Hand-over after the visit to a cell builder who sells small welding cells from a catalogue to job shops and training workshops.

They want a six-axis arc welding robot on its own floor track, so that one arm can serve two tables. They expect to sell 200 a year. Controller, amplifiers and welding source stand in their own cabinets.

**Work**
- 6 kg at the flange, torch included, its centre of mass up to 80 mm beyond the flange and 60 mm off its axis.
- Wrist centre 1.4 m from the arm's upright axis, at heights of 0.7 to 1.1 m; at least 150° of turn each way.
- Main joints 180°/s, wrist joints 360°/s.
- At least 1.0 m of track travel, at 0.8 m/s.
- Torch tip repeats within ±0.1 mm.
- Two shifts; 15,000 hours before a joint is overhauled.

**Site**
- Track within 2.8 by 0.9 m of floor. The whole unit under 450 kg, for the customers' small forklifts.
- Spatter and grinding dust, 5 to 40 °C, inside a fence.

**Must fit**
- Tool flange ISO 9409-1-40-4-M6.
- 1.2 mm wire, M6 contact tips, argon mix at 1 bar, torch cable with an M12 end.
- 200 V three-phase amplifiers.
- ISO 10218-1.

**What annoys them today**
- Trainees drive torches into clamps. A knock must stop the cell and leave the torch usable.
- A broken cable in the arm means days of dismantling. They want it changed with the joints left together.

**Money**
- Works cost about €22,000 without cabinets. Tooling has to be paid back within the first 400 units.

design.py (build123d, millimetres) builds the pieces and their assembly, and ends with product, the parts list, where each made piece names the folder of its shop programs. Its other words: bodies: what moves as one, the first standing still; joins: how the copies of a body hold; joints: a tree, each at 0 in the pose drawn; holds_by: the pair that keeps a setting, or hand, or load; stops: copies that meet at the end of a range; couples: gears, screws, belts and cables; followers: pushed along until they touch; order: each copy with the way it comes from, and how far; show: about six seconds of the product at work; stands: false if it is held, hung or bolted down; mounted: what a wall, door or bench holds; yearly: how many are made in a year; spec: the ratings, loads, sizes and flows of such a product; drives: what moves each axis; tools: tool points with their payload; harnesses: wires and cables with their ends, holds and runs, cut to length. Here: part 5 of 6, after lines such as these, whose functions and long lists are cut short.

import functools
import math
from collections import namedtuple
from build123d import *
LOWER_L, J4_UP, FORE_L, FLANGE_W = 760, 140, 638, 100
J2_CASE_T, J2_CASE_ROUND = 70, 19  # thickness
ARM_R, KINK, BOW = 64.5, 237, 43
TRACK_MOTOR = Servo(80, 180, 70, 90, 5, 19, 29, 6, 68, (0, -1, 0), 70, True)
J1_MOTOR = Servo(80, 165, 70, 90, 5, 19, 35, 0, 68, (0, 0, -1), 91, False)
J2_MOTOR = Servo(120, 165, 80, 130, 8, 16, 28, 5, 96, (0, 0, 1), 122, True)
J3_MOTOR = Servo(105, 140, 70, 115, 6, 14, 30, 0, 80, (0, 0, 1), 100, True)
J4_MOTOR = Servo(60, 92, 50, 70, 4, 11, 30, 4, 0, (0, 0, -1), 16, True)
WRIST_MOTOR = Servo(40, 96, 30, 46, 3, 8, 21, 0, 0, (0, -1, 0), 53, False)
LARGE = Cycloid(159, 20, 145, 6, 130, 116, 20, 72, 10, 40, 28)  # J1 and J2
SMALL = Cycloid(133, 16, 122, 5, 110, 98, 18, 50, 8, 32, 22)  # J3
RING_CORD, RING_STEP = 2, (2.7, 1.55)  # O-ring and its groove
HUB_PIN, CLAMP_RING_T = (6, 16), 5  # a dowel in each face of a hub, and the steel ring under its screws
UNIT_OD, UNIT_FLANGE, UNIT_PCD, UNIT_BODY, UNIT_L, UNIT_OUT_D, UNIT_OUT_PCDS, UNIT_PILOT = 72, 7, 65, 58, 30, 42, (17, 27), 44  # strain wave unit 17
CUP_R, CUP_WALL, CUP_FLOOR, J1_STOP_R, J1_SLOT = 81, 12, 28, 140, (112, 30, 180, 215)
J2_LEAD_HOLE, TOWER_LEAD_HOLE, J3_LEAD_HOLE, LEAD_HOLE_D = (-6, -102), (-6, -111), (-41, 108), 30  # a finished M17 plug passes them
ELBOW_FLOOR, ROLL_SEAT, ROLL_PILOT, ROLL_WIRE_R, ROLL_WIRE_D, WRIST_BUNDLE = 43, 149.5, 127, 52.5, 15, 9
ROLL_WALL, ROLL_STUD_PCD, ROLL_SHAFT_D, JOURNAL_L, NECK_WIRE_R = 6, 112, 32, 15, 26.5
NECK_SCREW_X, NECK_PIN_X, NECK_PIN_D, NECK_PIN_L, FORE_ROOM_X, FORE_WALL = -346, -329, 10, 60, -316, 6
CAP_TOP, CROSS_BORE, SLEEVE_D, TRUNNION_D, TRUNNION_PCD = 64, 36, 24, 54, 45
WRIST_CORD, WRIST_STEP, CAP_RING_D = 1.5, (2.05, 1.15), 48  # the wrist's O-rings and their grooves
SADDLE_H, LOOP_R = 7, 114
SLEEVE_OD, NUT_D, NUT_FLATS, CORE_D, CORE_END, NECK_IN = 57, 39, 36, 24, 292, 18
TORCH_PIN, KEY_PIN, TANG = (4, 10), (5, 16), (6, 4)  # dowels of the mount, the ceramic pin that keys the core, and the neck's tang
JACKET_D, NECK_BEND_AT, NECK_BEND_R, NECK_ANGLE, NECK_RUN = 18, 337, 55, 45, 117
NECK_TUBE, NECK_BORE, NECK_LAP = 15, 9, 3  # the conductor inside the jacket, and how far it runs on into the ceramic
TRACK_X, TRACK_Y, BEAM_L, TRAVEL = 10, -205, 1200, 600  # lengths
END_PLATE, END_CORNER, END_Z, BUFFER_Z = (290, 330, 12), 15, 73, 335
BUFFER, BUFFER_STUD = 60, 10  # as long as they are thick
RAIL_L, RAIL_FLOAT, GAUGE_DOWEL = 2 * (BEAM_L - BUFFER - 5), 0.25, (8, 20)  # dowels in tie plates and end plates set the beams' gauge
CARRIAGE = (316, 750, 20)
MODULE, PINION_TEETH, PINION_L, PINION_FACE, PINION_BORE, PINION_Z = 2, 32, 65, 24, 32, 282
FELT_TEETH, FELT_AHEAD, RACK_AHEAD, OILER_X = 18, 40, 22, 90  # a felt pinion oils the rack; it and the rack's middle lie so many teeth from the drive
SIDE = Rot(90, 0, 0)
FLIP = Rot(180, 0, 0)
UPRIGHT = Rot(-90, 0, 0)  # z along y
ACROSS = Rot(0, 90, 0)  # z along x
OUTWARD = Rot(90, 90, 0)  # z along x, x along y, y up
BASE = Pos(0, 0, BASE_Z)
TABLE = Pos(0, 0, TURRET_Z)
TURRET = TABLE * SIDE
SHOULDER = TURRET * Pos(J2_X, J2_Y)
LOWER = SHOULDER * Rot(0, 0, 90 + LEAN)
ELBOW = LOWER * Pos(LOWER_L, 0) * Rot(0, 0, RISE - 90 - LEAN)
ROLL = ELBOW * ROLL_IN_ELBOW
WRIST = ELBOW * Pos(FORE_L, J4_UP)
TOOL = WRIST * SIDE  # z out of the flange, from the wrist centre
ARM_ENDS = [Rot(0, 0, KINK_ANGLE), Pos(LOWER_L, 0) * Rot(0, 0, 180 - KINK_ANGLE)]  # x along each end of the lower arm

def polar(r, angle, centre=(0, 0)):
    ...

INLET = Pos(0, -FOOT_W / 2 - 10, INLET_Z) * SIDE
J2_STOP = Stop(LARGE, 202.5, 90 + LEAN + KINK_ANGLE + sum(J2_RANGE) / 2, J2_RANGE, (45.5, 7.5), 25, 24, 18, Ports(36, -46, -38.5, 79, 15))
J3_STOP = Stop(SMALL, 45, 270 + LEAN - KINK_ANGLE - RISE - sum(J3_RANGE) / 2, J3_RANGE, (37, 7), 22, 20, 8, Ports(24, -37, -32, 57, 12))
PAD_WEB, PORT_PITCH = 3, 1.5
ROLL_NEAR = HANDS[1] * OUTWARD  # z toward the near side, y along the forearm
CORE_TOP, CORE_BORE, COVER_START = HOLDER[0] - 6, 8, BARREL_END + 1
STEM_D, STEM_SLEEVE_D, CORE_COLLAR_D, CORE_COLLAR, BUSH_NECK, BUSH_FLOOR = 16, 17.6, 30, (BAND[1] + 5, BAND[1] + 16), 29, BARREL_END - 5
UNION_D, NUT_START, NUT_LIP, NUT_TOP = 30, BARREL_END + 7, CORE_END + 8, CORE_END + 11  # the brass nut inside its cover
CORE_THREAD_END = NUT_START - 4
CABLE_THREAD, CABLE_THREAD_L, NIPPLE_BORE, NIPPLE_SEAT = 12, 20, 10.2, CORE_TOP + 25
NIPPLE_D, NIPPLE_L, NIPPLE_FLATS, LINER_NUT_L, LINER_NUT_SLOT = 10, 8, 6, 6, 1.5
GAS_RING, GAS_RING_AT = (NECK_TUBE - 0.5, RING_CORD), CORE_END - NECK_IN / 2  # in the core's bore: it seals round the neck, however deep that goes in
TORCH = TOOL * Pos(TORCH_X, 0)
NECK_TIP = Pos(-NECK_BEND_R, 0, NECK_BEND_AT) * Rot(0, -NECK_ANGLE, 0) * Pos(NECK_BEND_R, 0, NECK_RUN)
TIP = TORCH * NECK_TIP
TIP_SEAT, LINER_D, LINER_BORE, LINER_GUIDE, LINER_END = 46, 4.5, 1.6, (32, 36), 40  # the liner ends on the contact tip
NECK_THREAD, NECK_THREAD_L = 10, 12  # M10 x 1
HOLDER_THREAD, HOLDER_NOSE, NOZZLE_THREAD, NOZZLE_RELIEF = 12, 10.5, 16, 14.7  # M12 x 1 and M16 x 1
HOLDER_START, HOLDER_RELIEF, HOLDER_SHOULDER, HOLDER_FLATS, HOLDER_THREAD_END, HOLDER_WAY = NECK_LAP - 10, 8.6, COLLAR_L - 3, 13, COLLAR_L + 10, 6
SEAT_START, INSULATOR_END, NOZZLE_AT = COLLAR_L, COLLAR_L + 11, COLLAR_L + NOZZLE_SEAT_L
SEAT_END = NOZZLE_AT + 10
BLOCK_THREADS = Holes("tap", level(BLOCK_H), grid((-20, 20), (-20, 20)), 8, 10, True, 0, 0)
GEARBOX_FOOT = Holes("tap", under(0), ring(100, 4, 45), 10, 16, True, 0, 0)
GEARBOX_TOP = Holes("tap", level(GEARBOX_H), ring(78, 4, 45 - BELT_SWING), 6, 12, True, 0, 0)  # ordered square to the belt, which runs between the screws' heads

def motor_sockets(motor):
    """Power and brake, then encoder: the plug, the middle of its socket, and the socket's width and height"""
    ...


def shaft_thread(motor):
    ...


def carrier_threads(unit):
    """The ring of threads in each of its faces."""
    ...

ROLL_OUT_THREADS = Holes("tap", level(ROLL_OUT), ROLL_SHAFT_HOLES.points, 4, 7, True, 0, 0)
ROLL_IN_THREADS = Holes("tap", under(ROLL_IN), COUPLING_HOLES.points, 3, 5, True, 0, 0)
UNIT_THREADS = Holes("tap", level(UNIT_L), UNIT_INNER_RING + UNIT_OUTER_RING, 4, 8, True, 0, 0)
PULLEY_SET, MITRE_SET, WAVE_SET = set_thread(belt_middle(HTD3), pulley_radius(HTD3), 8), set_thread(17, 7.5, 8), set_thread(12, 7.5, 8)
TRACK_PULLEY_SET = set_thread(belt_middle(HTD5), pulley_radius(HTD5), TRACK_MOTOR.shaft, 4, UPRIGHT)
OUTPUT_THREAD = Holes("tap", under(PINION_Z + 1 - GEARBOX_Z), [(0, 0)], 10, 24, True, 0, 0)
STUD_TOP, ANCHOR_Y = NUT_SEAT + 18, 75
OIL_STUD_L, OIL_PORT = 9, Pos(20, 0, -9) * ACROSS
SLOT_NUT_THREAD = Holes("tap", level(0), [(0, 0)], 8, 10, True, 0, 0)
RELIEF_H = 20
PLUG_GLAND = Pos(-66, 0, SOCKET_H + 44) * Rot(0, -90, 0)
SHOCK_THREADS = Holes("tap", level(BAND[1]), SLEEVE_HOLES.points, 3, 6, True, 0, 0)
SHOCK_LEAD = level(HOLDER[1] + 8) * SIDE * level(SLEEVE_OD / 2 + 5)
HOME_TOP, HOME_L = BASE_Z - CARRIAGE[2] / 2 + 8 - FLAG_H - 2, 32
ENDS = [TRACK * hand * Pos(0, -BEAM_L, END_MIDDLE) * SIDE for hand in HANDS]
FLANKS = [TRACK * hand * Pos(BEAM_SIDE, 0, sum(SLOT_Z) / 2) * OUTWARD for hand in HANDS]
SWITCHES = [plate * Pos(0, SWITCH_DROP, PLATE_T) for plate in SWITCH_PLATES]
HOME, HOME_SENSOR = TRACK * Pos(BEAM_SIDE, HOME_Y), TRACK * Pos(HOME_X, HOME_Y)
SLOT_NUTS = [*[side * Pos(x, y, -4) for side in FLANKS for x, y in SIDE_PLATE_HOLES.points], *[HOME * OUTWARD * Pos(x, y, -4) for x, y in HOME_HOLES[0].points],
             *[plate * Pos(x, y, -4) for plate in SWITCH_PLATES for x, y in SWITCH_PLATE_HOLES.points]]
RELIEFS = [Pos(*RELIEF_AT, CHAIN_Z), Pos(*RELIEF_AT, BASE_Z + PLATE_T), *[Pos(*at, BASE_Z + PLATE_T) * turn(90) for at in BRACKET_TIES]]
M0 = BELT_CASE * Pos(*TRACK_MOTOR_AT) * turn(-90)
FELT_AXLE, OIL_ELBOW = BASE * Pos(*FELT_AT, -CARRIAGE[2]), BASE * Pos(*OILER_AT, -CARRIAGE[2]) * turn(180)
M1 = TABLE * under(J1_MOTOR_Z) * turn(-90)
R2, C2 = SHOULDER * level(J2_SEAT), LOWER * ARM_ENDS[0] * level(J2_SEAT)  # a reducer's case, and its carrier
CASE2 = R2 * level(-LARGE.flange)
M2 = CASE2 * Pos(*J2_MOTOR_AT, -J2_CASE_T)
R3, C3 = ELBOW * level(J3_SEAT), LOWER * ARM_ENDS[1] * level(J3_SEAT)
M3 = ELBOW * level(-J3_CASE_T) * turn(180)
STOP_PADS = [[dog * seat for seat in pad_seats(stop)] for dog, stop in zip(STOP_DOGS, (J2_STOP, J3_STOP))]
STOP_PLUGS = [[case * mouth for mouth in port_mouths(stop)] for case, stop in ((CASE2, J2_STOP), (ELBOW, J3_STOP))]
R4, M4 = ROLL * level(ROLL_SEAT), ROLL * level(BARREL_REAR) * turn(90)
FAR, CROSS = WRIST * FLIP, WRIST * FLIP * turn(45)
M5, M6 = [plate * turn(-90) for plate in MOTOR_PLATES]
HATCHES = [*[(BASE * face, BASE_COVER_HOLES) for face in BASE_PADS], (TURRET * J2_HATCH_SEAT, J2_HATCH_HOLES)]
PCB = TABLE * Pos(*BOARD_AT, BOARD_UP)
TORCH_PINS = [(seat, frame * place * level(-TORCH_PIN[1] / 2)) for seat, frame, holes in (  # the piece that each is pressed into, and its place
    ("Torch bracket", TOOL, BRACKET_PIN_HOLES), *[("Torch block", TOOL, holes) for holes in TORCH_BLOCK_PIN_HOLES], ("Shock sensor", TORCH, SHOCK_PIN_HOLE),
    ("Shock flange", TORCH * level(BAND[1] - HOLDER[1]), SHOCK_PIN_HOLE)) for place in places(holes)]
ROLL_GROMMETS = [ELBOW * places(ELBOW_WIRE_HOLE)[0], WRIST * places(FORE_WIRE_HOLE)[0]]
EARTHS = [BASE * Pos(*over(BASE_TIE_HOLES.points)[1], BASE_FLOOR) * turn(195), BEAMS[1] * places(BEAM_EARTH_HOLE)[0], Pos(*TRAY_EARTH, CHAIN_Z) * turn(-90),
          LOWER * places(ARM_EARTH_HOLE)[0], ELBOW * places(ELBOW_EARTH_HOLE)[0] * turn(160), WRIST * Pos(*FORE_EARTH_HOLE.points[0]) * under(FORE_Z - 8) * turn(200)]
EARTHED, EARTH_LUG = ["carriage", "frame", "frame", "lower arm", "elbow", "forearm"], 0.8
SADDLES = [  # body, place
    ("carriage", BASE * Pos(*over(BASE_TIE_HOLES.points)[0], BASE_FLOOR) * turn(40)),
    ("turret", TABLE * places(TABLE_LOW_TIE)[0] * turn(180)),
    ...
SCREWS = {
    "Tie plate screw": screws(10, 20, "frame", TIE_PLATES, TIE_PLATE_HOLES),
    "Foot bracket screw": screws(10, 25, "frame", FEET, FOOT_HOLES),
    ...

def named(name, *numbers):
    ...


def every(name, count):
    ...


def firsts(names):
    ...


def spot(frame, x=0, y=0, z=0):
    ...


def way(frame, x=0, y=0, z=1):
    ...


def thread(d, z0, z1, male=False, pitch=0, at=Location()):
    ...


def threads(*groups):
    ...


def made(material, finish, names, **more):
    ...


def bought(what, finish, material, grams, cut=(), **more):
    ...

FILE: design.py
def servo(name, motor, rating, finish, grams):
    what = f"AC servo motor 200 V {rating}, frame {motor.frame}, with 24 V brake and absolute encoder"
    return {f"{name} motor": bought(what, finish, "steel", round(0.8 * grams)),
            f"{name} rotor": bought(what, "steel", "steel", round(0.2 * grams), threads(shaft_thread(motor)) if motor.cap else ())}


def cycloidal(name, unit, rating, gear, grams):
    what = f"cycloidal reducer {rating}, with main bearings"
    return {f"{name} reducer": bought(what, "blackened steel", "steel", grams[0]),
            f"{name} carrier": bought(what, "steel", "steel", grams[1], threads(*carrier_threads(unit))),
            f"{name} {gear}": bought(what, "steel", "steel", grams[2])}


def strain_wave(name, rating):
    what = f"strain wave reducer, flat size 17, {rating}"
    return {f"{name} reducer": bought(what, "steel", "steel", 310),
            f"{name} flexspline": bought(what, "steel", "steel", 145, threads(UNIT_THREADS)),
            f"{name} wave generator": bought(what, "steel", "steel", 55, threads(WAVE_SET))}


WHITE, GREY, BLUE, PINK, MAGENTA, BLACK = "white paint", "#6f6f67 paint", "#1212d8 paint", "#ff1168 paint", "#ff14d2 paint", "black paint"
STEEL, C45, ALLOY, IRON = "mild steel S235", "steel C45", "alloy steel 42CrMo4", "cast iron"
BAR, PROFILE, SHEET, CAST, BRASS = "aluminium 6061-T6", "aluminium 6063-T6", "aluminium 5052-H32", "aluminium A356", "brass C360"
GUIDE, PLANETARY = f"profile rail and carriage 30, standard, with double seals and steel scrapers, {RAIL_L} long, 38.7 kN", "planetary gearbox, frame 120, 10 to 1, 120 N m"
ROLL_UNIT, LIMIT_SWITCH = "strain wave reducer, size 20 with input bearings, 50 to 1, 25 N m", "roller lever limit switch 24 V 3 A, spring return, with lead"
FELT_UNIT = f"felt lubricating pinion, module {MODULE}, {FELT_TEETH} teeth, on its axle with hose port, M10"
SLIM_BEARING = "thin section bearing 75 x 95 x 10, radial, sealed, 12.5 kN"
SHOCK_UNIT = "hollow torch shock sensor, sprung and self-centring, yields at 10 N m, break contact 24 V 0.1 A, with lead"
PIECES = {
    **made(PROFILE, "aluminium", "Track beam"),
    **made(PROFILE, WHITE, "Foot bracket"),
    **made(STEEL, "zinc steel", "Tie plate, Reducer plate, Jacking strip, Motor plate, Stop blade"),
    **made(STEEL, "#e07818 paint", "Side plate"),
    **made(STEEL, PINK, "End plate"),
    **made(STEEL, BLACK, "Switch plate, Sensor bracket, Tray stand, Chain tray, Switch flag"),
    **made(STEEL, GREY, "Carriage plate"),
    **made(STEEL, "#8c0a38 paint", "Chain bracket"),
    **made(C45, "blackened steel", "Rack, Retaining plate, Roll coupling, Roll shaft, Bend shaft, Cross shaft, Twist shaft, Wrist trunnion, Bearing sleeve"),
    **made(C45, "blackened steel", "Shoulder clamp ring, Elbow clamp ring, Shoulder stop dog, Elbow stop dog"),
    **made("PA6", "white plastic", "Shoulder stop pad, Elbow stop pad"),
    **made("felt", "white felt", "Base felt, Shoulder felt, Elbow felt"),
    **made(C45, "nickel", "Tool flange"),
    **made(ALLOY, "blackened steel", "Track pinion"),
    **made(ALLOY, "steel", "Shoulder pinion"),
    **made(BAR, MAGENTA, "Belt case"),
    **made(SHEET, MAGENTA, "Belt case lid"),
    **made(IRON, BLUE, "Base"),
    **made(IRON, WHITE, "Swivel table, Turret"),
    **made(CAST, WHITE, "Shoulder gear case, Lower arm, Elbow gear case, Elbow housing, Forearm, Wrist housing"),
    **made("ABS", "white plastic", "Turret cover, Forearm cover"),
    **made(SHEET, WHITE, "Tower cover, Arm cover, Elbow cover, Shoulder hatch, Elbow hatch, Roll hatch"),
    **made(SHEET, BLUE, "Base cover"),
    **made("PA12", "black plastic", "Pinion guard"),
    **made("FR4", "green", "Encoder board"),
    **made(BAR, "aluminium", "Shoulder hub, Elbow hub, Input cap, Bearing cap"),
    **made(BAR, WHITE, "Roll housing, Wrist cap, Torch bracket, Torch holder"),
    **made(BAR, GREY, "Torch arm, Torch block, Lower sleeve"),
    **made("phenolic laminate", "black plastic", "Torch bush, Insulating ring"),
    **made("phenolic laminate", WHITE, "Nut cover"),
    **made(BRASS, "brass", "Torch core", threads=[thread(CORE_D, CORE_END, CORE_THREAD_END, True, 1.5), thread(CABLE_THREAD, CORE_TOP, CORE_TOP + CABLE_THREAD_L)]),
    **made(BRASS, "brass", "Liner nut", threads=[thread(CABLE_THREAD, 0, -LINER_NUT_L, True)]),
    **made(BRASS, "brass", "Torch nut", threads=[thread(CORE_D, NUT_START, CORE_END + 2.5, pitch=1.5)]),
    **made(BRASS, "brass", "Neck collar"),
    **made("copper", "copper", "Torch neck", threads=[thread(NECK_THREAD, NECK_LAP, NECK_LAP - NECK_THREAD_L, pitch=1, at=NECK_TIP)]),
    **made("copper", "nickel", "Gas nozzle", threads=[thread(NOZZLE_THREAD, NOZZLE_AT, SEAT_END + 2, pitch=1)]),
    **made(BRASS, "brass", "Tip holder", threads=[thread(NECK_THREAD, HOLDER_START, NECK_LAP - 2, True, 1), thread(HOLDER_THREAD, HOLDER_THREAD_END, HOLDER_SHOULDER + 2, True, 1), thread(6, TIP_SEAT, TIP_SEAT - 8)]),
    **made(BRASS, "nickel", "Nozzle seat", threads=[thread(NOZZLE_THREAD, SEAT_START, INSULATOR_END + 2, pitch=1), thread(NOZZLE_THREAD, SEAT_END, NOZZLE_AT + 2, True, 1)]),
    "Nozzle insulator": bought("MIG torch nozzle insulator, glass-mica ceramic, 500 C, M12 x 1 and M16 x 1", "#e8d020 plastic", "ceramic", 7,
                               [thread(HOLDER_THREAD, HOLDER_SHOULDER, INSULATOR_END, pitch=1), thread(NOZZLE_THREAD, INSULATOR_END, SEAT_START, True, 1)]),
    "Neck jacket": bought(f"glass-braided silicone insulating tube {JACKET_D} x {NECK_TUBE}, spatter-proof, 260 C, 7 kV", "white plastic", "silicone", 20),
    "Stem sleeve": bought(f"PTFE heat-shrink sleeve for {STEM_D} mm, heavy wall, 260 C", "clear", "PTFE", 10),
    "Shock sensor": bought(SHOCK_UNIT, GREY, "aluminium", 210),
    "Shock flange": bought(SHOCK_UNIT, "blackened steel", "steel", 240, threads(SHOCK_THREADS)),
    "Core pin": bought(f"zirconia dowel pin {KEY_PIN[0]} r6 x {KEY_PIN[1]}", "white ceramic", "ceramic", 2),
    "Torch pin": {"bought": f"ISO2338 {TORCH_PIN[0]}x{TORCH_PIN[1]}"},
    **servo("Track", TRACK_MOTOR, "1 kW 3.2 N m 5.7 A, 3000 rpm rated, 5000 top", BLACK, 3900),
    **servo("J1", J1_MOTOR, "750 W 2.4 N m 4.4 A, 3000 rpm rated, 5000 top", BLACK, 3700),
    **servo("J2", J2_MOTOR, "1.5 kW 4.8 N m 8.2 A, 3000 rpm rated, 5000 top", "#3c3c3c paint", 7500),
    **servo("J3", J3_MOTOR, "750 W 2.4 N m 4.4 A, 3000 rpm rated, 5000 top", BLACK, 4400),
    **servo("J4", J4_MOTOR, "150 W 0.48 N m 1.3 A, 3000 rpm rated, 6000 top", BLACK, 1200),
    **servo("Wrist", WRIST_MOTOR, "100 W 0.32 N m 0.9 A, 3000 rpm rated, 6000 top", BLACK, 650),
    **cycloidal("J1", LARGE, "frame 159, 121 to 1, 412 N m", "input gear", (1900, 4200, 250)),
    **cycloidal("J2", LARGE, "frame 159, 89 to 1, 573 N m", "centre gear", (1900, 4200, 270)),
    **cycloidal("J3", SMALL, "frame 133, 121 to 1, 245 N m", "input gear", (1100, 2600, 100)),
    "J4 reducer": bought(ROLL_UNIT, "steel", "steel", 938),
    "J4 output": bought(ROLL_UNIT, "steel", "steel", 276, threads(ROLL_OUT_THREADS)),
    "J4 input": bought(ROLL_UNIT, "steel", "steel", 160, threads(ROLL_IN_THREADS)),
    **strain_wave("J5", "80 to 1, 15 N m, hollow output"),
    **strain_wave("J6", "50 to 1, 11 N m"),
    "Track gearbox": bought(PLANETARY, MAGENTA, "steel", 4600, threads(GEARBOX_FOOT, GEARBOX_TOP)),
    "Track gearbox output": bought(PLANETARY, "steel", "steel", 2100, threads(OUTPUT_THREAD)),
    "Track gearbox input": bought(PLANETARY, "steel", "steel", 160),
    "Track pulley": bought("timing pulley HTD 5M, 24 teeth, 15 mm belt, bore 19, keyway", "steel", "steel", 110, threads(TRACK_PULLEY_SET)),
    "Track motor pulley": bought("timing pulley HTD 5M, 24 teeth, 15 mm belt, bore 19, keyway, one flange", "steel", "steel", 100, threads(TRACK_PULLEY_SET)),
    "Wrist pulley": bought("timing pulley HTD 3M, 24 teeth, 6 mm belt, bore 8", "aluminium", "aluminium", 9, threads(PULLEY_SET)),
    "Wrist motor pulley": bought("timing pulley HTD 3M, 24 teeth, 6 mm belt, bore 8, one flange", "aluminium", "aluminium", 8, threads(PULLEY_SET)),
    "Track belt": bought("timing belt round-tooth 5 mm, 15 wide, endless, 400 long, 80 teeth", "black rubber", "rubber", 22, flexible=True),
    "J5 belt": bought("timing belt round-tooth 3 mm, 6 wide, endless, 348 long, 116 teeth", "black rubber", "rubber", 5, flexible=True),
    "J6 belt": bought("timing belt round-tooth 3 mm, 6 wide, endless, 522 long, 174 teeth", "black rubber", "rubber", 7, flexible=True),
    "Mitre gear": bought("mitre gear, module 1, 20 teeth, bore 8, hardened", "steel", "steel", 16, threads(MITRE_SET)),
    "Roll bearing outer": bought(SLIM_BEARING, "steel", "steel", 100),
    "Roll bearing inner": bought(SLIM_BEARING, "steel", "steel", 50),
    **{f"{name} bearing {part}": {"bought": f"BEARING {size}"} for name, size in (("Wrist", 6805), ("Shaft", 688), ("Tail", 686)) for part in ("outer", "inner")},
    "Roll circlip": bought("bore circlip DIN 472 95 x 3, groove 98.5 x 3.15", "blackened steel", "spring steel", 40),
    "Earth lock washer": bought("spring lock washer M4, DIN 127 B, 4.1 x 7.6 x 0.9", "zinc steel", "spring steel", 0.2),
    "Large shaft seal": bought("rotary shaft seal 28 x 40 x 7, type A, nbr", "black rubber", "rubber NBR", 7),
    "Small shaft seal": bought("rotary shaft seal 22 x 35 x 7, type A, nbr", "black rubber", "rubber NBR", 6),
    "Flange seal": bought("rotary shaft seal 50 x 58 x 4, nbr", "black rubber", "rubber NBR", 5),
    "Spindle seal": bought("rotary shaft seal 10 x 18 x 4, nbr", "black rubber", "rubber NBR", 1.5),
    "Fork seal": bought("rotary shaft seal 58 x 66 x 4, nbr", "black rubber", "rubber NBR", 6),
    **{f"{name} O-ring": {"bought": f"ORING {d}x{WRIST_CORD}"} for name, d in (("Input cap", CAP_RING_D), ("Trunnion", CROSS_BORE), ("J6", UNIT_PILOT))},
    "Large O-ring": {"bought": f"ORING {LARGE.body}x{RING_CORD}"},
    "Small O-ring": {"bought": f"ORING {SMALL.body}x{RING_CORD}"},
    "Large pilot O-ring": {"bought": f"ORING {LARGE.pilot - 5}x{RING_CORD}"},
    "Small pilot O-ring": {"bought": f"ORING {SMALL.pilot - 5}x{RING_CORD}"},
    "Gas O-ring": {"bought": f"ORING {GAS_RING[0]}x{GAS_RING[1]}"},
    **{f"{joint} stop plug": bought(f"socket screw plug DIN 906 M{ports.m} x {PORT_PITCH}", "zinc steel", "steel", grams, [thread(ports.m, -ports.plug, 0, True, PORT_PITCH)])
       for joint, ports, grams in (("Shoulder", J2_STOP.ports, 95), ("Elbow", J3_STOP.ports, 33))},
    "Sealing ring": bought("flat sealing ring DIN 7603 5 x 9 x 1, copper, for M5", "copper", "copper", 0.4),
    "Rail": bought(GUIDE, "steel", "steel", 10170),
    "Rail block": bought(GUIDE, "steel", "steel", 880, threads(BLOCK_THREADS)),
    "Slot nut": bought("slide-in slot nut M8, 22 x 14 x 10", "zinc steel", "steel", 20, threads(SLOT_NUT_THREAD)),
    "Levelling foot": bought("levelling foot 110 with anchor lug, M24", "#44443e paint", "steel", 2030, [thread(24, STUD_TOP, 45, True)]),
    "Foot nut": {"bought": "ISO4035 M24"},
    "Jacking nut": {"bought": "ISO4035 M6"},
    "Buffer": bought(f"rubber buffer {BUFFER} x {BUFFER}, 70 Shore A, steel plates on both faces, M{BUFFER_STUD} stud", "black rubber", "rubber", 290, [thread(BUFFER_STUD, 0, END_PLATE[2], True)]),
    "Felt pinion axle": bought(FELT_UNIT, "zinc steel", "steel", 65, [thread(10, OIL_STUD_L, 0, True)]),
    "Felt pinion": bought(FELT_UNIT, "white felt", "felt", 10),
    "Oil elbow": bought("push-in swivel elbow M10 for 6 mm hose", "nickel", "brass", 30, [thread(10, OIL_STUD_L, 0, True)]),
    "Lubricator": bought("single-point lubricator, gas driven, 60 cm3 of open gear oil in a year, M10", "#c8c8c0 plastic", "PA6", 110, [thread(10, -OIL_STUD_L, 0, True)]),
    **{f"{end} limit switch": bought(LIMIT_SWITCH, "#c8c8c0 paint", "zinc", 240) for end in ("Near", "Far")},
    "Switch lever": bought(LIMIT_SWITCH, "#c8c8c0 paint", "aluminium", 30),
    "Home sensor": bought("inductive sensor M18 24 V 0.2 W, with lead", "nickel", "brass", 45, [thread(18, 0, -HOME_L, True, 1)]),
    "Sensor nut": bought("sensor nut M18 x 1", "nickel", "brass", 8, [thread(18, 0, 4, pitch=1)]),
    **{f"Chain {part}": bought("energy chain 116 x 63, radius 145, with end brackets", "#3f3f3b plastic", "PA6", grams) for part, grams in (("run", 1380), ("loop", 2180))},
    "Strain relief": bought("cable tie bridge for energy chain", "black plastic", "PA6", 12),
    "Tie saddle": bought("cable tie saddle, M4", "black plastic", "PA6", 1),
    "Grommet": bought("push-in rubber grommet for a 30 mm bore, slit, 30.6 x 14 x 7", "black rubber", "rubber", 4),
    "Roll grommet": bought("push-in rubber grommet for a 15 mm bore, slit, 15.6 x 9 x 5", "black rubber", "rubber", 1),
    **{f"Base {part}": bought("heavy-duty connector, size 16B, 72 pins, 250 V 10 A", "grey paint", "aluminium", grams) for part, grams in (("socket", 160), ("plug", 290))},
    "Board spacer": bought("nylon spacer 3.2 x 6 x 8", "white plastic", "PA6", 0.2),
    "Wire liner": bought("steel spiral liner with nipple for 1.2 mm welding wire", "steel", "spring steel", 32, flexible=True),
    "Contact tip": bought("contact tip M6 for 1.2 mm wire", "copper", "copper", 14, [thread(6, TIP_SEAT, LINER_END, True)]),
    "Dowel": {"bought": "ISO2338 10x24"},
    "Splice pin": {"bought": "ISO2338 8x24"},
    "Gauge dowel": {"bought": f"ISO2338 {GAUGE_DOWEL[0]}x{GAUGE_DOWEL[1]}"},
    "Hub pin": {"bought": f"ISO2338 {HUB_PIN[0]}x{HUB_PIN[1]}"},
    "Flange pin": {"bought": "ISO2338 6x12"},

    "Neck pin": {"bought": f"ISO2338 {NECK_PIN_D}x{NECK_PIN_L}"},
    **{name: {"bought": f"{s.standard} M{s.m}x{s.length}", **({"finish": WHITE} if name in ("Arm cover screw", "Tower cover screw", "Elbow hatch screw", "Roll hatch screw") else {})} for name, s in SCREWS.items()},
}

BODIES = {
    "frame": [],
    "near lever": ["Switch lever-1"],
    "far lever": ["Switch lever-2"],
    "carriage": firsts("Carriage plate, Pinion guard, Felt pinion axle, Oil elbow, Lubricator, "
                       "Chain bracket, Chain loop, Strain relief-2, Strain relief-3, Strain relief-4, Switch flag, Reducer plate, Jacking strip, Track gearbox, Belt case, Belt case lid, "
                       "Track motor, Track belt, Base, Stop blade, Base cover-1, Base cover-2, Base felt, Dowel-1, Dowel-2, Base socket, Base plug, J1 reducer, Large O-ring") + every("Rail block", 4) + every("Jacking nut", 2),
    "pinion": firsts("Track pinion, Track gearbox output, Retaining plate"),
    "felt pinion": firsts("Felt pinion"),
    "track input": firsts("Track gearbox input, Track pulley"),
    "track rotor": firsts("Track rotor, Track motor pulley"),
    "turret": firsts("Turret, Swivel table, Dowel-3, Dowel-4, J1 carrier, Large pilot O-ring, J1 motor, Large shaft seal-1, Large shaft seal-2, Turret cover, Tower cover, Shoulder hatch, Shoulder felt, Encoder board, "
                     "J2 reducer, Large O-ring-2, Shoulder gear case, Shoulder stop plug-1, Shoulder stop plug-2, J2 motor, Grommet") + every("Board spacer", 4),
    "J1 rotor": firsts("J1 rotor, J1 input gear, Sealing ring-1"),
    "J2 input": firsts("J2 centre gear"),
    "J2 rotor": firsts("J2 rotor, Shoulder pinion, Sealing ring-2"),
    "lower arm": firsts("Lower arm, J2 carrier, Large pilot O-ring-2, Shoulder hub, J3 carrier, Small pilot O-ring, Elbow hub, Arm cover-1, Arm cover-2, "
                        "Shoulder clamp ring, Elbow clamp ring, Shoulder stop dog, Elbow stop dog") + every("Hub pin", 4) + every("Shoulder stop pad", 2) + every("Elbow stop pad", 2),
    "elbow": firsts("Elbow housing, Elbow cover, Elbow hatch, Elbow stop plug-1, Elbow stop plug-2, Elbow felt, J3 reducer, Small O-ring, Small shaft seal, Elbow gear case, J3 motor, "
                    "Grommet-2, Roll grommet-1, J4 motor, J4 reducer, Roll housing, Roll hatch, Roll bearing outer, Roll circlip"),
    "J3 rotor": firsts("J3 rotor, J3 input gear, Sealing ring-3"),
    "J4 rotor": firsts("J4 rotor, Roll coupling, J4 input"),
    "forearm": firsts("Forearm, Roll grommet-2, J4 output, Roll shaft, Roll bearing inner, Neck pin, Forearm cover-1, Forearm cover-2, Motor plate-1, Motor plate-2, Wrist motor-1, Wrist motor-2, "
                      "J5 belt, J6 belt, J5 reducer, Input cap, Input cap O-ring, Spindle seal-1, Bearing cap, Wrist bearing outer, Shaft bearing outer"),
    "J5 rotor": firsts("Wrist rotor-1, Wrist motor pulley-1"),
    "J6 rotor": firsts("Wrist rotor-2, Wrist motor pulley-2"),
    "J5 input": firsts("Bend shaft, Wrist pulley-1, J5 wave generator, Shaft bearing inner, Tail bearing inner"),
    "wrist": firsts("Wrist housing, J5 flexspline, Wrist trunnion, Wrist bearing inner, Bearing sleeve, J6 reducer, Wrist cap, Flange seal, Tail bearing outer, "
                    "Trunnion O-ring, J6 O-ring, Spindle seal-2, Fork seal-1, Fork seal-2") + named("Shaft bearing outer", 2, 3, 4, 5),
    "cross shaft": firsts("Cross shaft, Wrist pulley-2, Mitre gear") + named("Shaft bearing inner", 2, 3),
    "J6 input": firsts("Twist shaft, Mitre gear-2, J6 wave generator") + named("Shaft bearing inner", 4, 5),
    "flange": firsts("Tool flange, J6 flexspline, Flange pin, Torch bracket, Torch arm, Torch block, Torch holder, Shock sensor") + every("Torch pin", 7),
    "torch": firsts("Shock flange, Torch pin-8, Torch bush, Torch core, Stem sleeve, Core pin, Insulating ring, Lower sleeve, "
                    "Gas O-ring, Torch nut, Nut cover, Torch neck, Neck jacket, Neck collar, Wire liner, Liner nut, Tip holder, Contact tip, Nozzle insulator, Nozzle seat, Gas nozzle"),
}
for name, bodies in [("Tie saddle", [body for body, _ in SADDLES]), ("Earth lock washer", EARTHED), *[(name, s.body) for name, s in SCREWS.items()]]:
    for k, body in enumerate(bodies):
        BODIES[body] += named(name, k + 1)


def put(names, frame=Location(), travel=60, **more):
    """A step of the order: the pieces come in from the frame's +z side, or from its -z side if the travel is negative."""
    names = names if isinstance(names, list) else [names] if names[0] == "@" else firsts(names)
    return [{"put": names, "from": way(frame, z=math.copysign(1, travel)), "travel": abs(travel), **more}]


def screw(name, *numbers):
    """The steps that drive a set of screws, one for each way that they point."""
    s, ways = SCREWS[name], {}
    for k in numbers or range(1, len(s.places) + 1):
        ways.setdefault(tuple(round(v, 3) for v in way(s.places[k - 1])), []).append(k)
    return [step for ks in ways.values() for step in put(named(name, *ks), s.places[ks[0] - 1], s.length + 45)]


def saddles(*numbers):
    return [step for k in numbers for step in put(f"Tie saddle-{k}", SADDLES[k - 1][1], 30) + screw("Saddle screw", k)]


def earth(k):
    return put(f"Earth lock washer-{k}", EARTHS[k - 1]) + screw("Earth screw", k)


def group(name, *steps):
    return [{"group": name, "steps": sum(steps, [])}]


def hub(joint, frame, pin):
    return group(f"{joint} hub with pin", put(f"{joint} hub"), put(f"Hub pin-{pin}", frame, 30)) + put(f"@{joint} hub with pin", frame, 100)


def pinned_reducer(axis, parts, frame, pin):
    return group(f"J{axis} reducer with pin", put(parts), put(f"Hub pin-{pin}", frame, 30)) + put(f"@J{axis} reducer with pin", frame, -70)


def padded_stop(joint, axis, frame):
    pads = [put(f"{joint} stop pad-{k + 1}", pad, 30) for k, pad in enumerate(STOP_PADS[axis - 2])]
    return group(f"J{axis} stop", put(f"{joint} stop dog"), *pads, screw(f"J{axis} pad screw")) + put(f"@J{axis} stop", frame, -60) + screw(f"J{axis} stop screw")


def bearing(k):
    return f"Shaft bearing outer-{k}, Shaft bearing inner-{k}"


DOWN = FLIP
# The right rail's screws that the carriage leaves in reach; those under it go in loosely beforehand, and are tightened last
FLOATED = [k + 1 for k, place in enumerate(SCREWS["Rail screw"].places) if place.position.X > TRACK_X and abs(place.position.Y - TRACK_Y) > CARRIAGE[1] / 2]
ORDER = sum([
    put("Track beam-1"), put(named("Splice pin", 1, 2), UPRIGHT), put("Track beam-2", UPRIGHT), put(every("Tie plate", 2), DOWN, 30),
    put("Track beam-3"), put(named("Splice pin", 3, 4), SIDE), put("Track beam-4", SIDE), put(every("Gauge dowel", 4), DOWN, 30), screw("Tie plate screw"),
    put(every("Slot nut", len(SLOT_NUTS)), UPRIGHT, 2 * BEAM_L), put("Side plate-1", FLANKS[0]), put("Side plate-2", FLANKS[1]), screw("Side plate screw"),
    put(named("Foot bracket", 1, 2, 3), FLANKS[0], 150), put(named("Foot bracket", 4, 5, 6), FLANKS[1], 150), screw("Foot bracket screw"),
    put(every("Levelling foot", 6), DOWN), put(every("Foot nut", 6), travel=80),
    put(every("Rail", 2)), screw("Rail screw", *[k for k in range(1, FLOATED[-1]) if k not in FLOATED]), put("Rack"), screw("Rack screw"), put(every("Rail block", 4), UPRIGHT, BEAM_L + 300),
    group("carriage", put("Carriage plate"), put("Pinion guard", DOWN), screw("Guard screw"), put("Felt pinion axle, Felt pinion", DOWN), put("Oil elbow", DOWN), put("Lubricator")),
    put("@carriage", travel=80), screw("Block screw"), put("Switch flag", OUTWARD), screw("Flag screw"),
    put(named("Gauge dowel", 5, 6), ENDS[0]), put(named("Gauge dowel", 7, 8), ENDS[1]), put("End plate-1", ENDS[0]), put("End plate-2", ENDS[1]), screw("End plate screw"),
    screw("Rail screw", *FLOATED), put(named("Buffer", 1, 2), ENDS[0], -30), put(named("Buffer", 3, 4), ENDS[1], -30),
    put(every("Switch plate", 2), OUTWARD), screw("Switch plate screw"), put("Near limit switch, Switch lever-1", OUTWARD), put("Far limit switch, Switch lever-2", OUTWARD), screw("Switch screw"),
    put("Sensor bracket", OUTWARD), screw("Sensor bracket screw"), put(named("Tie saddle", 14, 15, 16), OUTWARD), screw("Switch saddle screw"),
    put("Home sensor"), put("Sensor nut-1"), put("Sensor nut-2", DOWN, 25), earth(2),
    group("track drive", put("Track gearbox, Track gearbox output, Track gearbox input"), put("Reducer plate", DOWN, 100), screw("Gearbox screw"),
          put("Track pinion", DOWN, 80), put("Retaining plate", DOWN), screw("Pinion screw"), put("Belt case"),
          put("Track motor, Track rotor", DOWN), screw("Track motor screw"), put("Track motor pulley"), screw("Track pulley set screw", 1),
          put("Track pulley"), screw("Track pulley set screw", 2), put("Track belt"), screw("Belt case screw"), put("Belt case lid"), screw("Lid screw")),
    put("@track drive", travel=120), screw("Reducer plate screw"), put("Jacking strip"), screw("Strip screw"),
    *[group(f"jack {k}", put(f"Jacking screw-{k}"), put(f"Jacking nut-{k}", OUTWARD, -40)) + put(f"@jack {k}", OUTWARD) for k in (1, 2)],
    put(every("Tray stand", 3)), put("Chain tray"), screw("Tray screw"), earth(3), put("Strain relief-1", travel=120), screw("Strain relief screw", 1, 2),
    put("Chain run, Chain loop", travel=120), screw("Chain screw", 1, 2),
    put("Chain bracket", OUTWARD, -400), screw("Chain bracket screw"), screw("Chain screw", 3, 4), put(named("Strain relief", 2, 3, 4)), screw("Strain relief screw", *range(3, 9)),
    group("base", put("Base"), screw("Grease plug", 1), put("Stop blade", travel=120), screw("Blade screw"), put("Base socket", INLET, 30), screw("Socket screw"), saddles(1), earth(1)),
    put(named("Dowel", 1, 2)), put("@base"), screw("Base bolt"), [{"put": ["Base plug-1"], "path": [[0, -26, 0], [0, 0, 30], [-200, 0, 0], [0, 0, 200]]}],
    put("Large O-ring-1", travel=100), put("J1 reducer, J1 carrier", travel=130), screw("J1 flange screw"), put("Large pilot O-ring-1"), put("Base felt"),
    group("turret", put("Swivel table"), put("Large shaft seal-1"), screw("J1 stop screw"), screw("Grease plug", 6, 7), saddles(2, 3), put(named("Dowel", 3, 4)),
          put(every("Board spacer", 4)), put("Encoder board"), screw("Board screw"), put("Turret"), screw("Turret screw")),
    put("@turret"), screw("J1 output screw"),
    group("J1 drive", put("J1 motor, J1 rotor"), put("J1 input gear", M1), put("Sealing ring-1", M1), screw("Input gear screw", 1)), put("@J1 drive", travel=250), screw("J1 motor screw"),
    pinned_reducer(2, "J2 reducer, J2 carrier, J2 centre gear", R2, 1), padded_stop("Shoulder", 2, R2), put("Large O-ring-2", R2, -60), put("Shoulder gear case", R2, -60), screw("J2 flange screw"),
    put("Large shaft seal-2", R2, -30),
    group("J2 drive", put("J2 motor, J2 rotor"), put("Shoulder pinion", M2), put("Sealing ring-2", M2), screw("J2 pinion screw")),
    put("@J2 drive", M2, -80), screw("J2 motor screw"),
    saddles(4, 5), put("Large pilot O-ring-2", R2, 100), hub("Shoulder", R2, 2), put("Tower cover", R2), screw("Tower cover screw"), put("Shoulder felt", R2),
    group("lower arm", put("Lower arm"), saddles(6, 7, 8, 9)), put("@lower arm", R2), put("Shoulder clamp ring", R2, 90), screw("J2 output screw"), earth(4),
    group("elbow", put("Elbow housing"), pinned_reducer(3, "J3 reducer, J3 carrier", R3, 3), padded_stop("Elbow", 3, R3), put("Small O-ring", R3, -60), put("Elbow gear case", R3, -100), screw("J3 flange screw"),
          put("Small shaft seal", R3, -60), group("J3 drive", put("J3 motor, J3 rotor"), put("J3 input gear", M3), put("Sealing ring-3", M3), screw("Input gear screw", 2)),
          put("@J3 drive", M3, -100), screw("J3 motor screw"), put("Roll grommet-1", ROLL, 30), saddles(10, 11, 12),
          group("J4 drive", put("J4 reducer, J4 output, J4 input"), put("Roll coupling", R4, -30), screw("Coupling screw")), put("@J4 drive", R4, 90), screw("J4 flange screw"),
          put("J4 motor, J4 rotor", M4, -60), screw("J4 motor screw"), put("Roll shaft", R4), screw("J4 output screw"), put("Small pilot O-ring", R3, 90), hub("Elbow", R3, 4), put("Elbow felt", R3),
          group("roll housing", put("Roll housing"), put("Roll bearing outer, Roll bearing inner", ROLL, -120), put("Roll circlip", ROLL, -120)), put("@roll housing", ROLL, 170), screw("Roll housing screw")),
    put("@elbow", R3, -60), put("Elbow clamp ring", R3, 90), screw("J3 output screw"), earth(5), put("Grommet-1", R2, -30), put("Grommet-2", R3, -30),
    group("forearm", put("Forearm"), put("Roll grommet-2", ROLL, -30), saddles(13),
          group("wrist housing", put("Wrist housing"), put("Fork seal-1", WRIST, 20), put("Fork seal-2", FAR, 20)), put("@wrist housing", ROLL, 100),
          put("Tail bearing outer, Tail bearing inner", WRIST), put("J5 reducer, J5 flexspline", WRIST), put(every("J5 output screw", 8), FAR, 100),
          group("twist shaft", put("Bearing sleeve"), put(bearing(4), TOOL, -20), group("twist spindle", put("Twist shaft"), put(bearing(5), TOOL, -60)), put("@twist spindle", TOOL),
                put("Mitre gear-2", TOOL, -20), screw("Mitre set screw", 2),
                put("J6 wave generator", TOOL, 20), screw("Generator set screw", 2)),
          put("@twist shaft", TOOL), put("J6 O-ring", TOOL), put("J6 reducer, J6 flexspline", TOOL),
          group("wrist cap", put("Wrist cap"), put("Flange seal", TOOL, -50)), put("@wrist cap", TOOL), screw("Wrist cap screw"), put("Tool flange", TOOL), screw("J6 output screw"),
          group("cross shaft", put("Wrist trunnion"), put(bearing(2), FAR, -20), group("cross spindle", put("Cross shaft"), put(bearing(3), FAR, -70)), put("@cross spindle", FAR, 70), put("Spindle seal-2", FAR, 30),
                put("Mitre gear-1", FAR, -20), screw("Mitre set screw", 1)),
          put("Trunnion O-ring", FAR), put("@cross shaft", FAR, 70), screw("Trunnion screw"), put("Wrist bearing outer, Wrist bearing inner", FAR), put("Bearing cap", FAR),
          group("bend shaft", put("Bend shaft"), put(bearing(1), FAR, 50), put("J5 wave generator", FAR, 45), screw("Generator set screw", 1),
                group("input cap", put("Input cap"), put("Input cap O-ring", FAR, 20), put("Spindle seal-1", WRIST, 20)), put("@input cap", WRIST, 30)),
          put("@bend shaft", WRIST), screw("Cheek screw"), screw("Wrist grease plug")),
    put("@forearm", ROLL, 80), put("Neck pin", WRIST * UPRIGHT, 100), screw("Neck screw"), earth(6),
    *[group(f"J{4 + k} drive", put(f"Wrist motor-{k}, Wrist rotor-{k}"), put(f"Motor plate-{k}", side), screw("Wrist motor screw", *range(4 * k - 3, 4 * k + 1)))
      + put(f"@J{4 + k} drive", side, 120) + put(f"Wrist motor pulley-{k}, Wrist pulley-{k}", side) + screw("Pulley set screw", k, k + 2) + put(f"J{4 + k} belt", side)
      for k, side in ((1, WRIST), (2, FAR))], screw("Motor plate screw"),
    *[put(f"{joint} stop plug-{k + 1}", mouth) for joint, mouths in zip(("Shoulder", "Elbow"), STOP_PLUGS) for k, mouth in enumerate(mouths)],
    *[put(name, frame, 30) for name, (frame, _) in zip(("Base cover-1", "Base cover-2", "Shoulder hatch"), HATCHES)], screw("Hatch screw"), put("Elbow hatch", ELBOW * SIDE), screw("Elbow hatch screw"),
    put("Roll hatch", ROLL * ROLL_NEAR), screw("Roll hatch screw"),
    screw("Grease plug", 2, 3, 4, 5), put("Turret cover"), screw("Turret cover screw"), put(every("Arm cover", 2), LOWER), screw("Arm cover screw"), put("Elbow cover", ELBOW), screw("Elbow cover screw"),
    put("Forearm cover-1", WRIST), put("Forearm cover-2", FAR), screw("Forearm cover screw"), screw("Forearm nose screw"),
    put("Flange pin", TOOL), put("Torch bracket", TOOL), screw("Torch bracket screw"), put(named("Torch pin", 1, 2), TOOL * ACROSS),
    group("torch", put("Torch block"), put(named("Torch pin", 3, 4), TOOL * ACROSS, -30), put(named("Torch pin", 5, 6), TOOL * ACROSS, 30),
          put("Torch holder", TOOL * ACROSS, 40), put("Torch arm", TOOL * ACROSS, -40), screw("Torch holder screw"),
          group("sensor with pin", put("Shock sensor, Shock flange"), put("Torch pin-7", TOOL, -40)), put("@sensor with pin", TOOL), screw("Shank set screw"), put("Torch pin-8", TOOL),
          group("torch body", put("Lower sleeve"), put("Torch bush", TOOL, -40), put("Torch core", TOOL, -70), put("Core pin", TOOL * ACROSS, 30), put("Stem sleeve", TOOL, -130), put("Insulating ring", TOOL, -130)),
          put("@torch body", TOOL, 130), screw("Sleeve screw"), put("Gas O-ring", TOOL),
          group("neck", put("Torch neck"), put("Torch nut", TOOL, -50), put("Neck collar", TOOL, -50), [{"put": [name], "along": "Torch neck-1"} for name in firsts("Nut cover, Neck jacket")]),
          put("@neck", TOOL), put("Tip holder", TIP), put("Wire liner", TOOL, -300, in_place="threaded"), put("Liner nut", TOOL, -30), put("Contact tip", TIP), put("Nozzle insulator", TIP, 80), put("Nozzle seat", TIP, 80), put("Gas nozzle", TIP)),
    put("@torch", TOOL * ACROSS), screw("Torch arm screw"),
], [])


Axle = namedtuple("Axle", "copy frame motor wire amps brake")
AXLES = [Axle("Track motor-1", M0, TRACK_MOTOR, "1 mm2", 5.7, 0.4), Axle("J1 motor-1", M1, J1_MOTOR, "AWG18", 4.4, 0.35), Axle("J2 motor-1", M2, J2_MOTOR, "AWG14", 8.2, 0.45),
         Axle("J3 motor-1", M3, J3_MOTOR, "0.75 mm2", 4.4, 0.35), Axle("J4 motor-1", M4, J4_MOTOR, "AWG26", 1.3, 0.3),
         Axle("Wrist motor-1", M5, WRIST_MOTOR, "AWG26", 0.9, 0.25), Axle("Wrist motor-2", M6, WRIST_MOTOR, "AWG26", 0.9, 0.25)]


def power_leads(k, mm2=0):
    """Net, colour and amps of a motor's six leads. mm2: the size of phases and earth, where it is thicker than the rest."""
    a, size = AXLES[k], f" {mm2} mm2" if mm2 else ""
    phases = [(f"{phase}{k}", colour + size, a.amps) for phase, colour in zip("UVW", ("red", "white", "black"))]
    return phases + [("PE", "green-yellow" + size, 0), (f"BK{k}+", "yellow", a.brake), (f"BK{k}-", "blue", a.brake)]


def signal_leads(*axes):
    """An encoder's leads, or with several axes the trunk's, which brings 24 V to the board's converter. The last lead is the screen's drain wire."""
    rail, amps = ("+24V", 0.15) if len(axes) > 1 else ("+5V", 0.1)
    pairs = [(f"SD{k}{sign}", colour, 0.01) for k in axes for sign, colour in (("+", "blue"), ("-", "white"))]
    return [(rail, "red", amps), ("GND", "black", amps), *pairs, ("BAT", "orange", 0.00005), ("SHIELD", "grey", 0)]


def cable(kind, d, start, end, leads, first=(1, 1)):
    return {"kind": kind, "d": d, "from": start, "to": end, "cores": [[net, str(first[0] + i), str(first[1] + i), colour, amps] for i, (net, colour, amps) in enumerate(leads)]}


def motor_wires(k, start, end):
    """A motor's single wires between two ends, each given with its first pin."""
    return [[net, *[f"{name}.{pin + i}" for name, pin in (start, end)], f"{AXLES[k].wire if i < 4 else 'AWG26'} flex {colour}", amps] for i, (net, colour, amps) in enumerate(power_leads(k))]


def encoder_cable(k, start, end):
    return cable("6x0.14 screened twisted pair robot cable", 5, start[0], end[0], signal_leads(k), (start[1], end[1]))


def supple(whole, kind, d):
    """For the tight loops at J1 and J4 only the data pairs are a screened cable; the supplies are single fine-stranded wires. It gives these wires, and the cable."""
    pairs = [core for core in whole["cores"] if core[0].startswith(("SD", "SHIELD"))]
    supplies = [core for core in whole["cores"] if core not in pairs]
    return ([[net, f"{whole['from']}.{start}", f"{whole['to']}.{end}", f"AWG26 flex {colour}", amps] for net, start, end, colour, amps in supplies],
            {**whole, "kind": f"{kind} screened twisted pair robot cable", "d": d, "cores": pairs})


def trunk_cable(start, end):
    return cable("16x0.14 screened twisted pair robot cable", 6.9, start[0], end[0], signal_leads(*ARM_AXES), (start[1], end[1]))


def motor_ends(k, **more):
    a = AXLES[k]
    return {f"{name}{k}": {"on": a.copy, "by": plug, "at": spot(a.frame, *(middle + Vector(a.motor.mouth) * height / 2)), "out": way(a.frame, *a.motor.mouth), "row": way(a.frame, 1, 0, 0),
                           "keyed": "by its length", **more}
            for name, (plug, middle, _, height) in zip("me", motor_sockets(a.motor))}


def wrist_plugs(other, side, **more):
    """The two inline pairs in the elbow's box, at which the wrist's harness parts from the arm's."""
    return {name: {"by": plug, "mates": f"{other}.{name}", "body": "elbow", "at": spot(ELBOW, 42, y, 70), "out": way(ELBOW, side, 0, 0), "row": way(ELBOW), "after": "Earth screw-5", **more}
            for name, plug, y in (("power", "Micro-Fit 2x7", 138), ("signal", "JST PA 12", 124))}


def tie(k, bundle, after=None, aside=0):
    frame = SADDLES[k - 1][1] * Pos(0, aside)
    return {f"t{k}": {"tie": f"Tie saddle-{k}", "at": spot(frame, z=SADDLE_H + bundle / 2), "along": way(frame, 1, 0, 0), **({"after": after} if after else {})}}


def fork(frame, at, along):
    return {"at": spot(frame, *at), "along": way(frame, *along)}


def through(frame, *points):
    return [spot(frame, *p) for p in points]


def wound(frame, r, angles, heights):
    """Points of a coil round the frame's z."""
    n = round(abs(angles[1] - angles[0]) / 40)
    return [spot(frame, *polar(r, angles[0] + (angles[1] - angles[0]) * i / n), heights[0] + (heights[1] - heights[0]) * i / n) for i in range(n + 1)]


def braided(*via):
    return {"via": list(via), "cover": "braid"}


def sleeved(*via):
    """Outside the castings the wires lie in silicone-coated glass sleeve, which spatter doesn't burn through."""
    return {"via": list(via), "cover": "sleeve"}


def earth_lug(k):
    frame = EARTHS[k - 1]
    return {"on": f"Earth screw-{k}", "by": "ring M4", "at": spot(frame), "out": way(frame, 1, 0, 0), "row": way(frame), "after": f"Earth screw-{k}"}


def earth_lead(name, k, end, length):
    """It goes on to the cabinet's earth bar."""
    frame = EARTHS[k - 1]
    return {"name": name, "after": f"Earth screw-{k}", "ends": {"lug": earth_lug(k), "bar": {"by": "open", "at": spot(frame, *end), "out": way(frame, -1, 0, 0)}},
            "runs": [["lug", length, "bar"]], "wires": [["PE", "lug.1", "bar.1", "4 mm2 green-yellow"]]}


ARM_AXES = range(1, 7)
ARM_POWER = [lead for k in ARM_AXES for lead in power_leads(k, 2.5 * (k == 2))] + 2 * [("PE", "green-yellow 1.5 mm2", 0)]
TRUNK_PIN = 49
TRACK_HARNESS = {
    "name": "Track", "after": "Base plug-1",
    "ends": {"cabinet": {"by": "open", "at": spot(RELIEFS[0], 0, -120, RELIEF_H + 12), "out": [0, 1, 0], "pitch": 0.4},
             "hood": {"on": "Base socket-1", "drawn": "Base plug-1", "by": "heavy-duty 72", "amps": 10, "at": spot(BASE * INLET * PLUG_GLAND), "out": [-1, 0, 0]}, **motor_ends(0)},
    "holds": {f"r{k + 1}": {"tie": f"Strain relief-{k + 1}", "at": spot(frame, z=RELIEF_H + r), "along": way(frame, 0, 1, 0)} for k, (frame, r) in enumerate(zip(RELIEFS, (12, 12, 12, 7)))},
    "runs": [["cabinet", 121, "r1"], {"via": ["r1", 1355, "r2"], "chain": True}, ["r2", 212, "r3"], ["r3", 150, "hood"], ["r2", 275, "r4"], ["r4", 96, "m0"], ["r4", 120, "e0"]],
    "cables": [cable("38x0.75 screened robot cable", 17.6, "cabinet", "hood", ARM_POWER), trunk_cable(("cabinet", TRUNK_PIN), ("hood", TRUNK_PIN)),
               cable("6x1 screened robot cable", 9, "cabinet", "m0", power_leads(0), (73, 1)), cable("6x0.25 screened twisted pair robot cable", 6.1, "cabinet", "e0", signal_leads(0), (79, 1))]}
LOW, HIGH = [LOWER * end for end in ARM_ENDS]
TRUNK_SUPPLY, TRUNK_PAIRS = supple(trunk_cable(("socket", TRUNK_PIN), ("x1", 1)), "12x0.14", 6.3)
# The arm's harness is finished and tested on the bench: all its plugs pass the slots and holes, and its contacts snap into the base socket. It is laid from the base up, as the links go on.
# A worn one is changed with the joints left together: through the hatches of base, shoulder and elbow, past which each joint turns its ties, and the covers of turret, arm and elbow.
ARM_HARNESS = {
    "name": "Arm", "after": "Earth screw-1",
    "ends": {"socket": {"on": "Base socket-1", "by": "lead", "at": spot(BASE * INLET, z=-3), "out": [0, 1, 0],
                        "pins": {str(k + 1): spot(BASE * INLET, 5.5 * (k // 6) - 30, 3.4 * (k % 6) - 8.5, -3) for k in range(72)}},
             "base": earth_lug(1), "arm": earth_lug(4), "elbow": earth_lug(5), **wrist_plugs("Wrist", -1),
             **{f"x{k}": {"board": "Encoder board-1", "ref": f"J{k}", "after": "J1 motor screw-4"} for k in (1, 2, 3)},
             **motor_ends(1, after="J1 motor screw-4"), **motor_ends(2, after="J2 motor screw-4"), **motor_ends(3, after="Earth screw-5"), **motor_ends(4, after="Earth screw-5")},
    "holds": {**{name: hold for ks, bundle in (((1, 2), 16.5), ((3, 4), 18.5), ((*range(5, 10), 12), 15.5)) for k in ks for name, hold in tie(k, bundle, f"Saddle screw-{k}").items()}, **tie(10, 15.5, "Saddle screw-10", 3),
              "y0": fork(BASE, (10, -122, 27), (1, 1, 0)), "y1": fork(TABLE, (-112, -45, 30), (0, 0, 1)), "yb": fork(PCB, (0, -25, 70), (0, 1, 0)),
              "y2": fork(CASE2, (*J2_LEAD_HOLE, -J2_CASE_T - 10), (0, 0, -1)), "y4": fork(ELBOW, (*J3_LEAD_HOLE, 12), (0, 0, -1))},
    "runs": [["socket", 60, "y0"], ["y0", 61, "base"], ["y0", 73, "t1"],
             braided("t1", 670, *wound(BASE, LOOP_R, (-20, 50), (26, 26)), spot(BASE, *polar(LOOP_R, 78), 82), *wound(BASE, LOOP_R, (50, -60), (138, 138)), "t2"),
             braided("t2", 195, *through(TABLE, (*polar(J1_SLOT[0], 230), -43), (*polar(J1_SLOT[0], 205), -14)), "y1"),
             ["y1", 155, spot(TABLE, -80, -25, 105), "m1"], ["y1", 175, spot(TABLE, -85, -15, 110), "e1"], ["y1", 93, "yb"], ["yb", 78, "x1"], ["yb", 67, "x2"], ["yb", 65, "x3"],
             braided("y1", 140, spot(TABLE, -92, -80, 58), "t3"), braided("t3", 280, *through(TURRET, (45, 28, 66), (95, 70, 25)), "t4"),
             sleeved("t4", 192, *through(SHOULDER, (-22, -125, 10), (*TOWER_LEAD_HOLE, -13), (*J2_LEAD_HOLE, -60)), "y2"), sleeved("y2", 55, "m2"), ["y2", 70, "e2"],
             braided("t4", 200, spot(SHOULDER, -66, -112, 30), "t5"),
             braided("t5", 830, *wound(SHOULDER, 75, (145, -455), (32, 82)), "t6"),
             braided("t6", 245, *through(LOW, (*polar(57, 72), 86), (*polar(56, 36), 99), (*polar(56, 14), 122), (85, 0, 142)), "t7"), ["t7", 112, spot(LOW, 178, -18, 132), spot(LOW, 150, -28, 128), "arm"],
             braided("t7", 455, *through(LOWER, (KINK, BOW, 132), (LOWER_L - KINK, BOW, 132)), "t8"),
             braided("t8", 235, *through(HIGH, (80, 0, 142), (*polar(50, 14), 124), (*polar(50, 40), 103), (*polar(51, 78), 90)), "t9"),
             braided("t9", 692, *wound(ELBOW, 56, (60, 685), (86, 46)), "t10"),
             braided("t10", 210, *through(ELBOW, (56, 40, 53), (60, 100, 52), (52, 148, 52)), "t12"), ["t12", 120, spot(ELBOW, -8, 176, 66), spot(ELBOW, 25, 180, 68), "elbow"],
             ["t12", 90, spot(ELBOW, -14, 150, 64), "power"], ["t12", 145, spot(ELBOW, -24, 144, 68), "signal"],
             sleeved("t12", 130, *through(ELBOW, (-40, 145, 60), (*J3_LEAD_HOLE, 42)), "y4"),
             sleeved("y4", 141, spot(ELBOW, -12, 88, -45), "m3"), ["y4", 146, spot(ELBOW, -28, 86, -45), "e3"], sleeved("y4", 85, "m4"), ["y4", 100, "e4"]],
    "wires": [wire for k, end in zip(ARM_AXES, (("m1", 1), ("m2", 1), ("m3", 1), ("m4", 1), ("power", 1), ("power", 7))) for wire in motor_wires(k, ("socket", 6 * k - 5), end)]
    + [["PE", start, end, "AWG16 flex green-yellow"] for start, end in (("socket.37", "base.1"), ("socket.38", "arm.1"), ("arm.1", "elbow.1"))]
    + [["PE", "elbow.1", "power.13", "AWG18 flex green-yellow"]] + TRUNK_SUPPLY,
    "cables": [TRUNK_PAIRS,
               *map(encoder_cable, ARM_AXES, (("x2", 1), ("x2", 7), ("x3", 1), ("x3", 7), ("x3", 13), ("x3", 19)), (("e1", 1), ("e2", 1), ("e3", 1), ("e4", 1), ("signal", 1), ("signal", 7)))]}
(J5_SUPPLY, J5_PAIR), (J6_SUPPLY, J6_PAIR) = [supple(encoder_cable(k, ("signal", pin), (f"e{k}", 1)), "2x0.08", 3.5) for k, pin in ((5, 1), (6, 7))]
# The wrist's harness is wound round the roll shaft before the roll housing goes on; its tail comes out through the bearing and is drawn into the forearm as that is offered up.
# A worn one is changed with the joints left together: the new one goes from the elbow's box into the roll housing, is led round the shaft through the roll hatch, and on into the forearm.
WRIST_HARNESS = {
    "name": "Wrist", "after": "J4 output screw-8",
    "ends": {**wrist_plugs("Arm", 1), "forearm": earth_lug(6), **motor_ends(5, after="Wrist motor-1"), **motor_ends(6, after="Wrist motor-2")},
    "holds": {**tie(11, WRIST_BUNDLE), **tie(13, WRIST_BUNDLE, "Saddle screw-13"), "y5": fork(WRIST, (FORE_ROOM_X + 2, 0, NECK_WIRE_R + 2), (1, 0, 0.35)),
              "g1": {"by": "Roll grommet-1", "at": spot(ROLL_GROMMETS[0], z=-2), "along": way(ROLL)},
              "g2": {"by": "Roll grommet-2", "at": spot(ROLL_GROMMETS[1], z=-2), "along": way(ROLL), "after": "@forearm"}},
    "runs": [["power", 65, "t11"], ["signal", 70, "t11"], braided("t11", 57, "g1"), braided("g1", 270, *wound(ROLL, 40, (225, 490), (200, 235)), "g2"), braided("g2", 61, "y5"),
             *[["y5", 125, *through(WRIST, (-288, side * 26, 22), (-296, side * 28, -6)), end] for side, end in ((-1, "m6"), (1, "e6"))], ["y5", 35, "t13"], ["y5", 47, "forearm"],
             *[["t13", 140, *through(WRIST, (-245, side * 27, 28), (-205, side * 27, 10)), end] for side, end in ((1, "m5"), (-1, "e5"))]],
    "wires": motor_wires(5, ("power", 1), ("m5", 1)) + motor_wires(6, ("power", 7), ("m6", 1)) + J5_SUPPLY + J6_SUPPLY + [["PE", "power.13", "forearm.1", "AWG18 flex green-yellow"]],
    "cables": [J5_PAIR, J6_PAIR]}
SHOCK_HARNESS = {  # its lead goes on with the user's torch cable, to the stop circuit
    "name": "Shock", "after": "Torch arm screw-2",
    "ends": {"switch": {"on": "Shock sensor-1", "by": "lead", "at": spot(TORCH * SHOCK_LEAD), "out": way(TORCH * SHOCK_LEAD)},
             "stop": {"by": "open", "body": "flange", "at": spot(TORCH * SHOCK_LEAD, 0, -70, 18), "out": way(TORCH), "pitch": 1}},
    "runs": [["switch", 90, "stop"]],
    "cables": [cable("2x0.14 cable", 3.5, "stop", "switch", [("+24V", "brown", 0.02), ("SHOCK", "black", 0.02)])]}
SENSOR_HARNESS = {
    "name": "Sensors", "after": "Sensor nut-2",
    "ends": {**{end.lower(): {"on": f"{end} limit switch-1", "by": "lead", "at": spot(frame, 44 * side, 0, 20), "out": way(frame, side, 0, 0)} for end, frame, side in zip(("Near", "Far"), SWITCHES, (1, -1))},
             "home": {"on": "Home sensor-1", "by": "lead", "at": spot(HOME_SENSOR, z=HOME_TOP - HOME_L), "out": [0, 0, -1]},
             "inputs": {"by": "open", "at": spot(HOME, 14, 140, 163), "out": [0, -1, 0], "pitch": 1}},
    "holds": {**tie(14, 4.8), **tie(15, 4.8), **tie(16, 9.8)},
    "runs": [["near", 50, "t14"], ["t14", 770, spot(FLANKS[0], 0, -12, 18), "t16"], ["far", 50, "t15"], ["t15", 563, "t16"], ["home", 145, spot(HOME, 26, -30, 165), "t16"], ["t16", 150, "inputs"]],
    "cables": [cable(f"{len(leads)}x0.34 cable", 4.7, "inputs", end, leads, (3 * k + 1, 1)) for k, (end, leads) in enumerate((
        ("near", [("+24V", "brown", 0.02), ("LIMIT-", "black", 0.02)]), ("far", [("+24V", "brown", 0.02), ("LIMIT+", "black", 0.02)]),
        ("home", [("+24V", "brown", 0.02), ("HOME", "black", 0.01), ("0V", "blue", 0.01)])))]}
OIL_HOSE = {  # from the lubricator to the felt pinion's axle
    "name": "Oil", "after": "Oil elbow-1",
    "ends": {end: {"on": copy, "by": "fitting", "at": spot(frame * OIL_PORT), "out": way(frame * OIL_PORT)} for end, copy, frame in (("supply", "Oil elbow-1", OIL_ELBOW), ("felt", "Felt pinion axle-1", FELT_AXLE))},
    "runs": [["supply", 91, "felt"]], "cables": [{"kind": "PU hose 6x4", "d": 6, "from": "supply", "to": "felt"}]}


def hinge(name, on, moves, frame, travel=None):
    return {"name": name, "type": "hinge", "on": on, "moves": moves, "at": spot(frame), "axis": way(frame), **({"range": list(travel)} if travel else {})}


def geared(follows, drive, ratio, between, **more):
    return {"follows": follows, "drive": drive, "ratio": ratio, "between": firsts(between), **more}


def belted(follows, drive, between, belt):
    return {"follows": follows, "drive": drive, "between": firsts(between), "belt": f"{belt}-1"}


def driven(joint, motor, k, rated, peak, speed):
    return {"joint": joint, "by": [f"{motor} motor-{k}", f"{motor} rotor-{k}"], "rated": rated, "peak": peak, "speed": speed, "brake": True}


product = {
    "name": "Six-axis arc welding robot on a floor track",
    "yearly": 200,
    "pieces": PIECES,
    "bodies": BODIES,
    # The neck's collar is silver-soldered with a flame, in a jig that holds tang and tip; cover and jacket go on afterwards, the cover with epoxy and the jacket with silicone adhesive.
    "joins": [[*firsts(pair), "press"] for pair in (
        "Dowel-1, Carriage plate", "Dowel-2, Carriage plate", "Dowel-3, Swivel table", "Dowel-4, Swivel table", "Flange pin, Tool flange", "Neck pin, Roll shaft",
        "Core pin, Lower sleeve", *[f"Torch pin-{k + 1}, {seat}" for k, (seat, _) in enumerate(TORCH_PINS)],
        *[f"Splice pin-{k + 1}, Track beam-{beam}" for k, beam in enumerate((1, 1, 3, 3))], *[f"Hub pin-{k + 1}, {seat}" for k, seat in enumerate(("J2 carrier", "Shoulder hub", "J3 carrier", "Elbow hub"))],
        *[f"Gauge dowel-{k + 1}, Track beam-{beam}" for k, beam in enumerate((4, 1, 3, 2, 4, 1, 2, 3))],
        "Large shaft seal-1, Swivel table", "Large shaft seal-2, Shoulder gear case", "Small shaft seal, Elbow gear case", "Flange seal, Wrist cap",
        "Spindle seal-1, Input cap", "Spindle seal-2, Wrist trunnion", "Fork seal-1, Wrist housing", "Fork seal-2, Wrist housing", "Stem sleeve, Torch core",
        "Grommet-1, Shoulder gear case", "Grommet-2, Elbow housing", "Roll grommet-1, Elbow housing", "Roll grommet-2, Forearm", "Roll bearing outer, Roll housing",
        "Wrist bearing outer, Bearing cap", "Wrist bearing inner, Wrist trunnion", "Bearing sleeve, Wrist housing",
        "Tail bearing outer, Wrist housing", "Shaft bearing outer-2, Wrist trunnion", "Shaft bearing outer-4, Bearing sleeve",
        "Shaft bearing inner-1, Bend shaft", "Shaft bearing inner-3, Cross shaft", "Shaft bearing inner-5, Twist shaft")]
    + [[*firsts(pair), "glue"] for pair in ("Base felt, Base", "Shoulder felt, Tower cover", "Elbow felt, Elbow housing", "Nut cover, Torch nut", "Neck jacket, Torch neck")]
    + [["Roll circlip-1", "Roll housing-1", "snap"], ["Base plug-1", "Base socket-1", "snap"], ["Neck collar-1", "Torch neck-1", "solder"]],
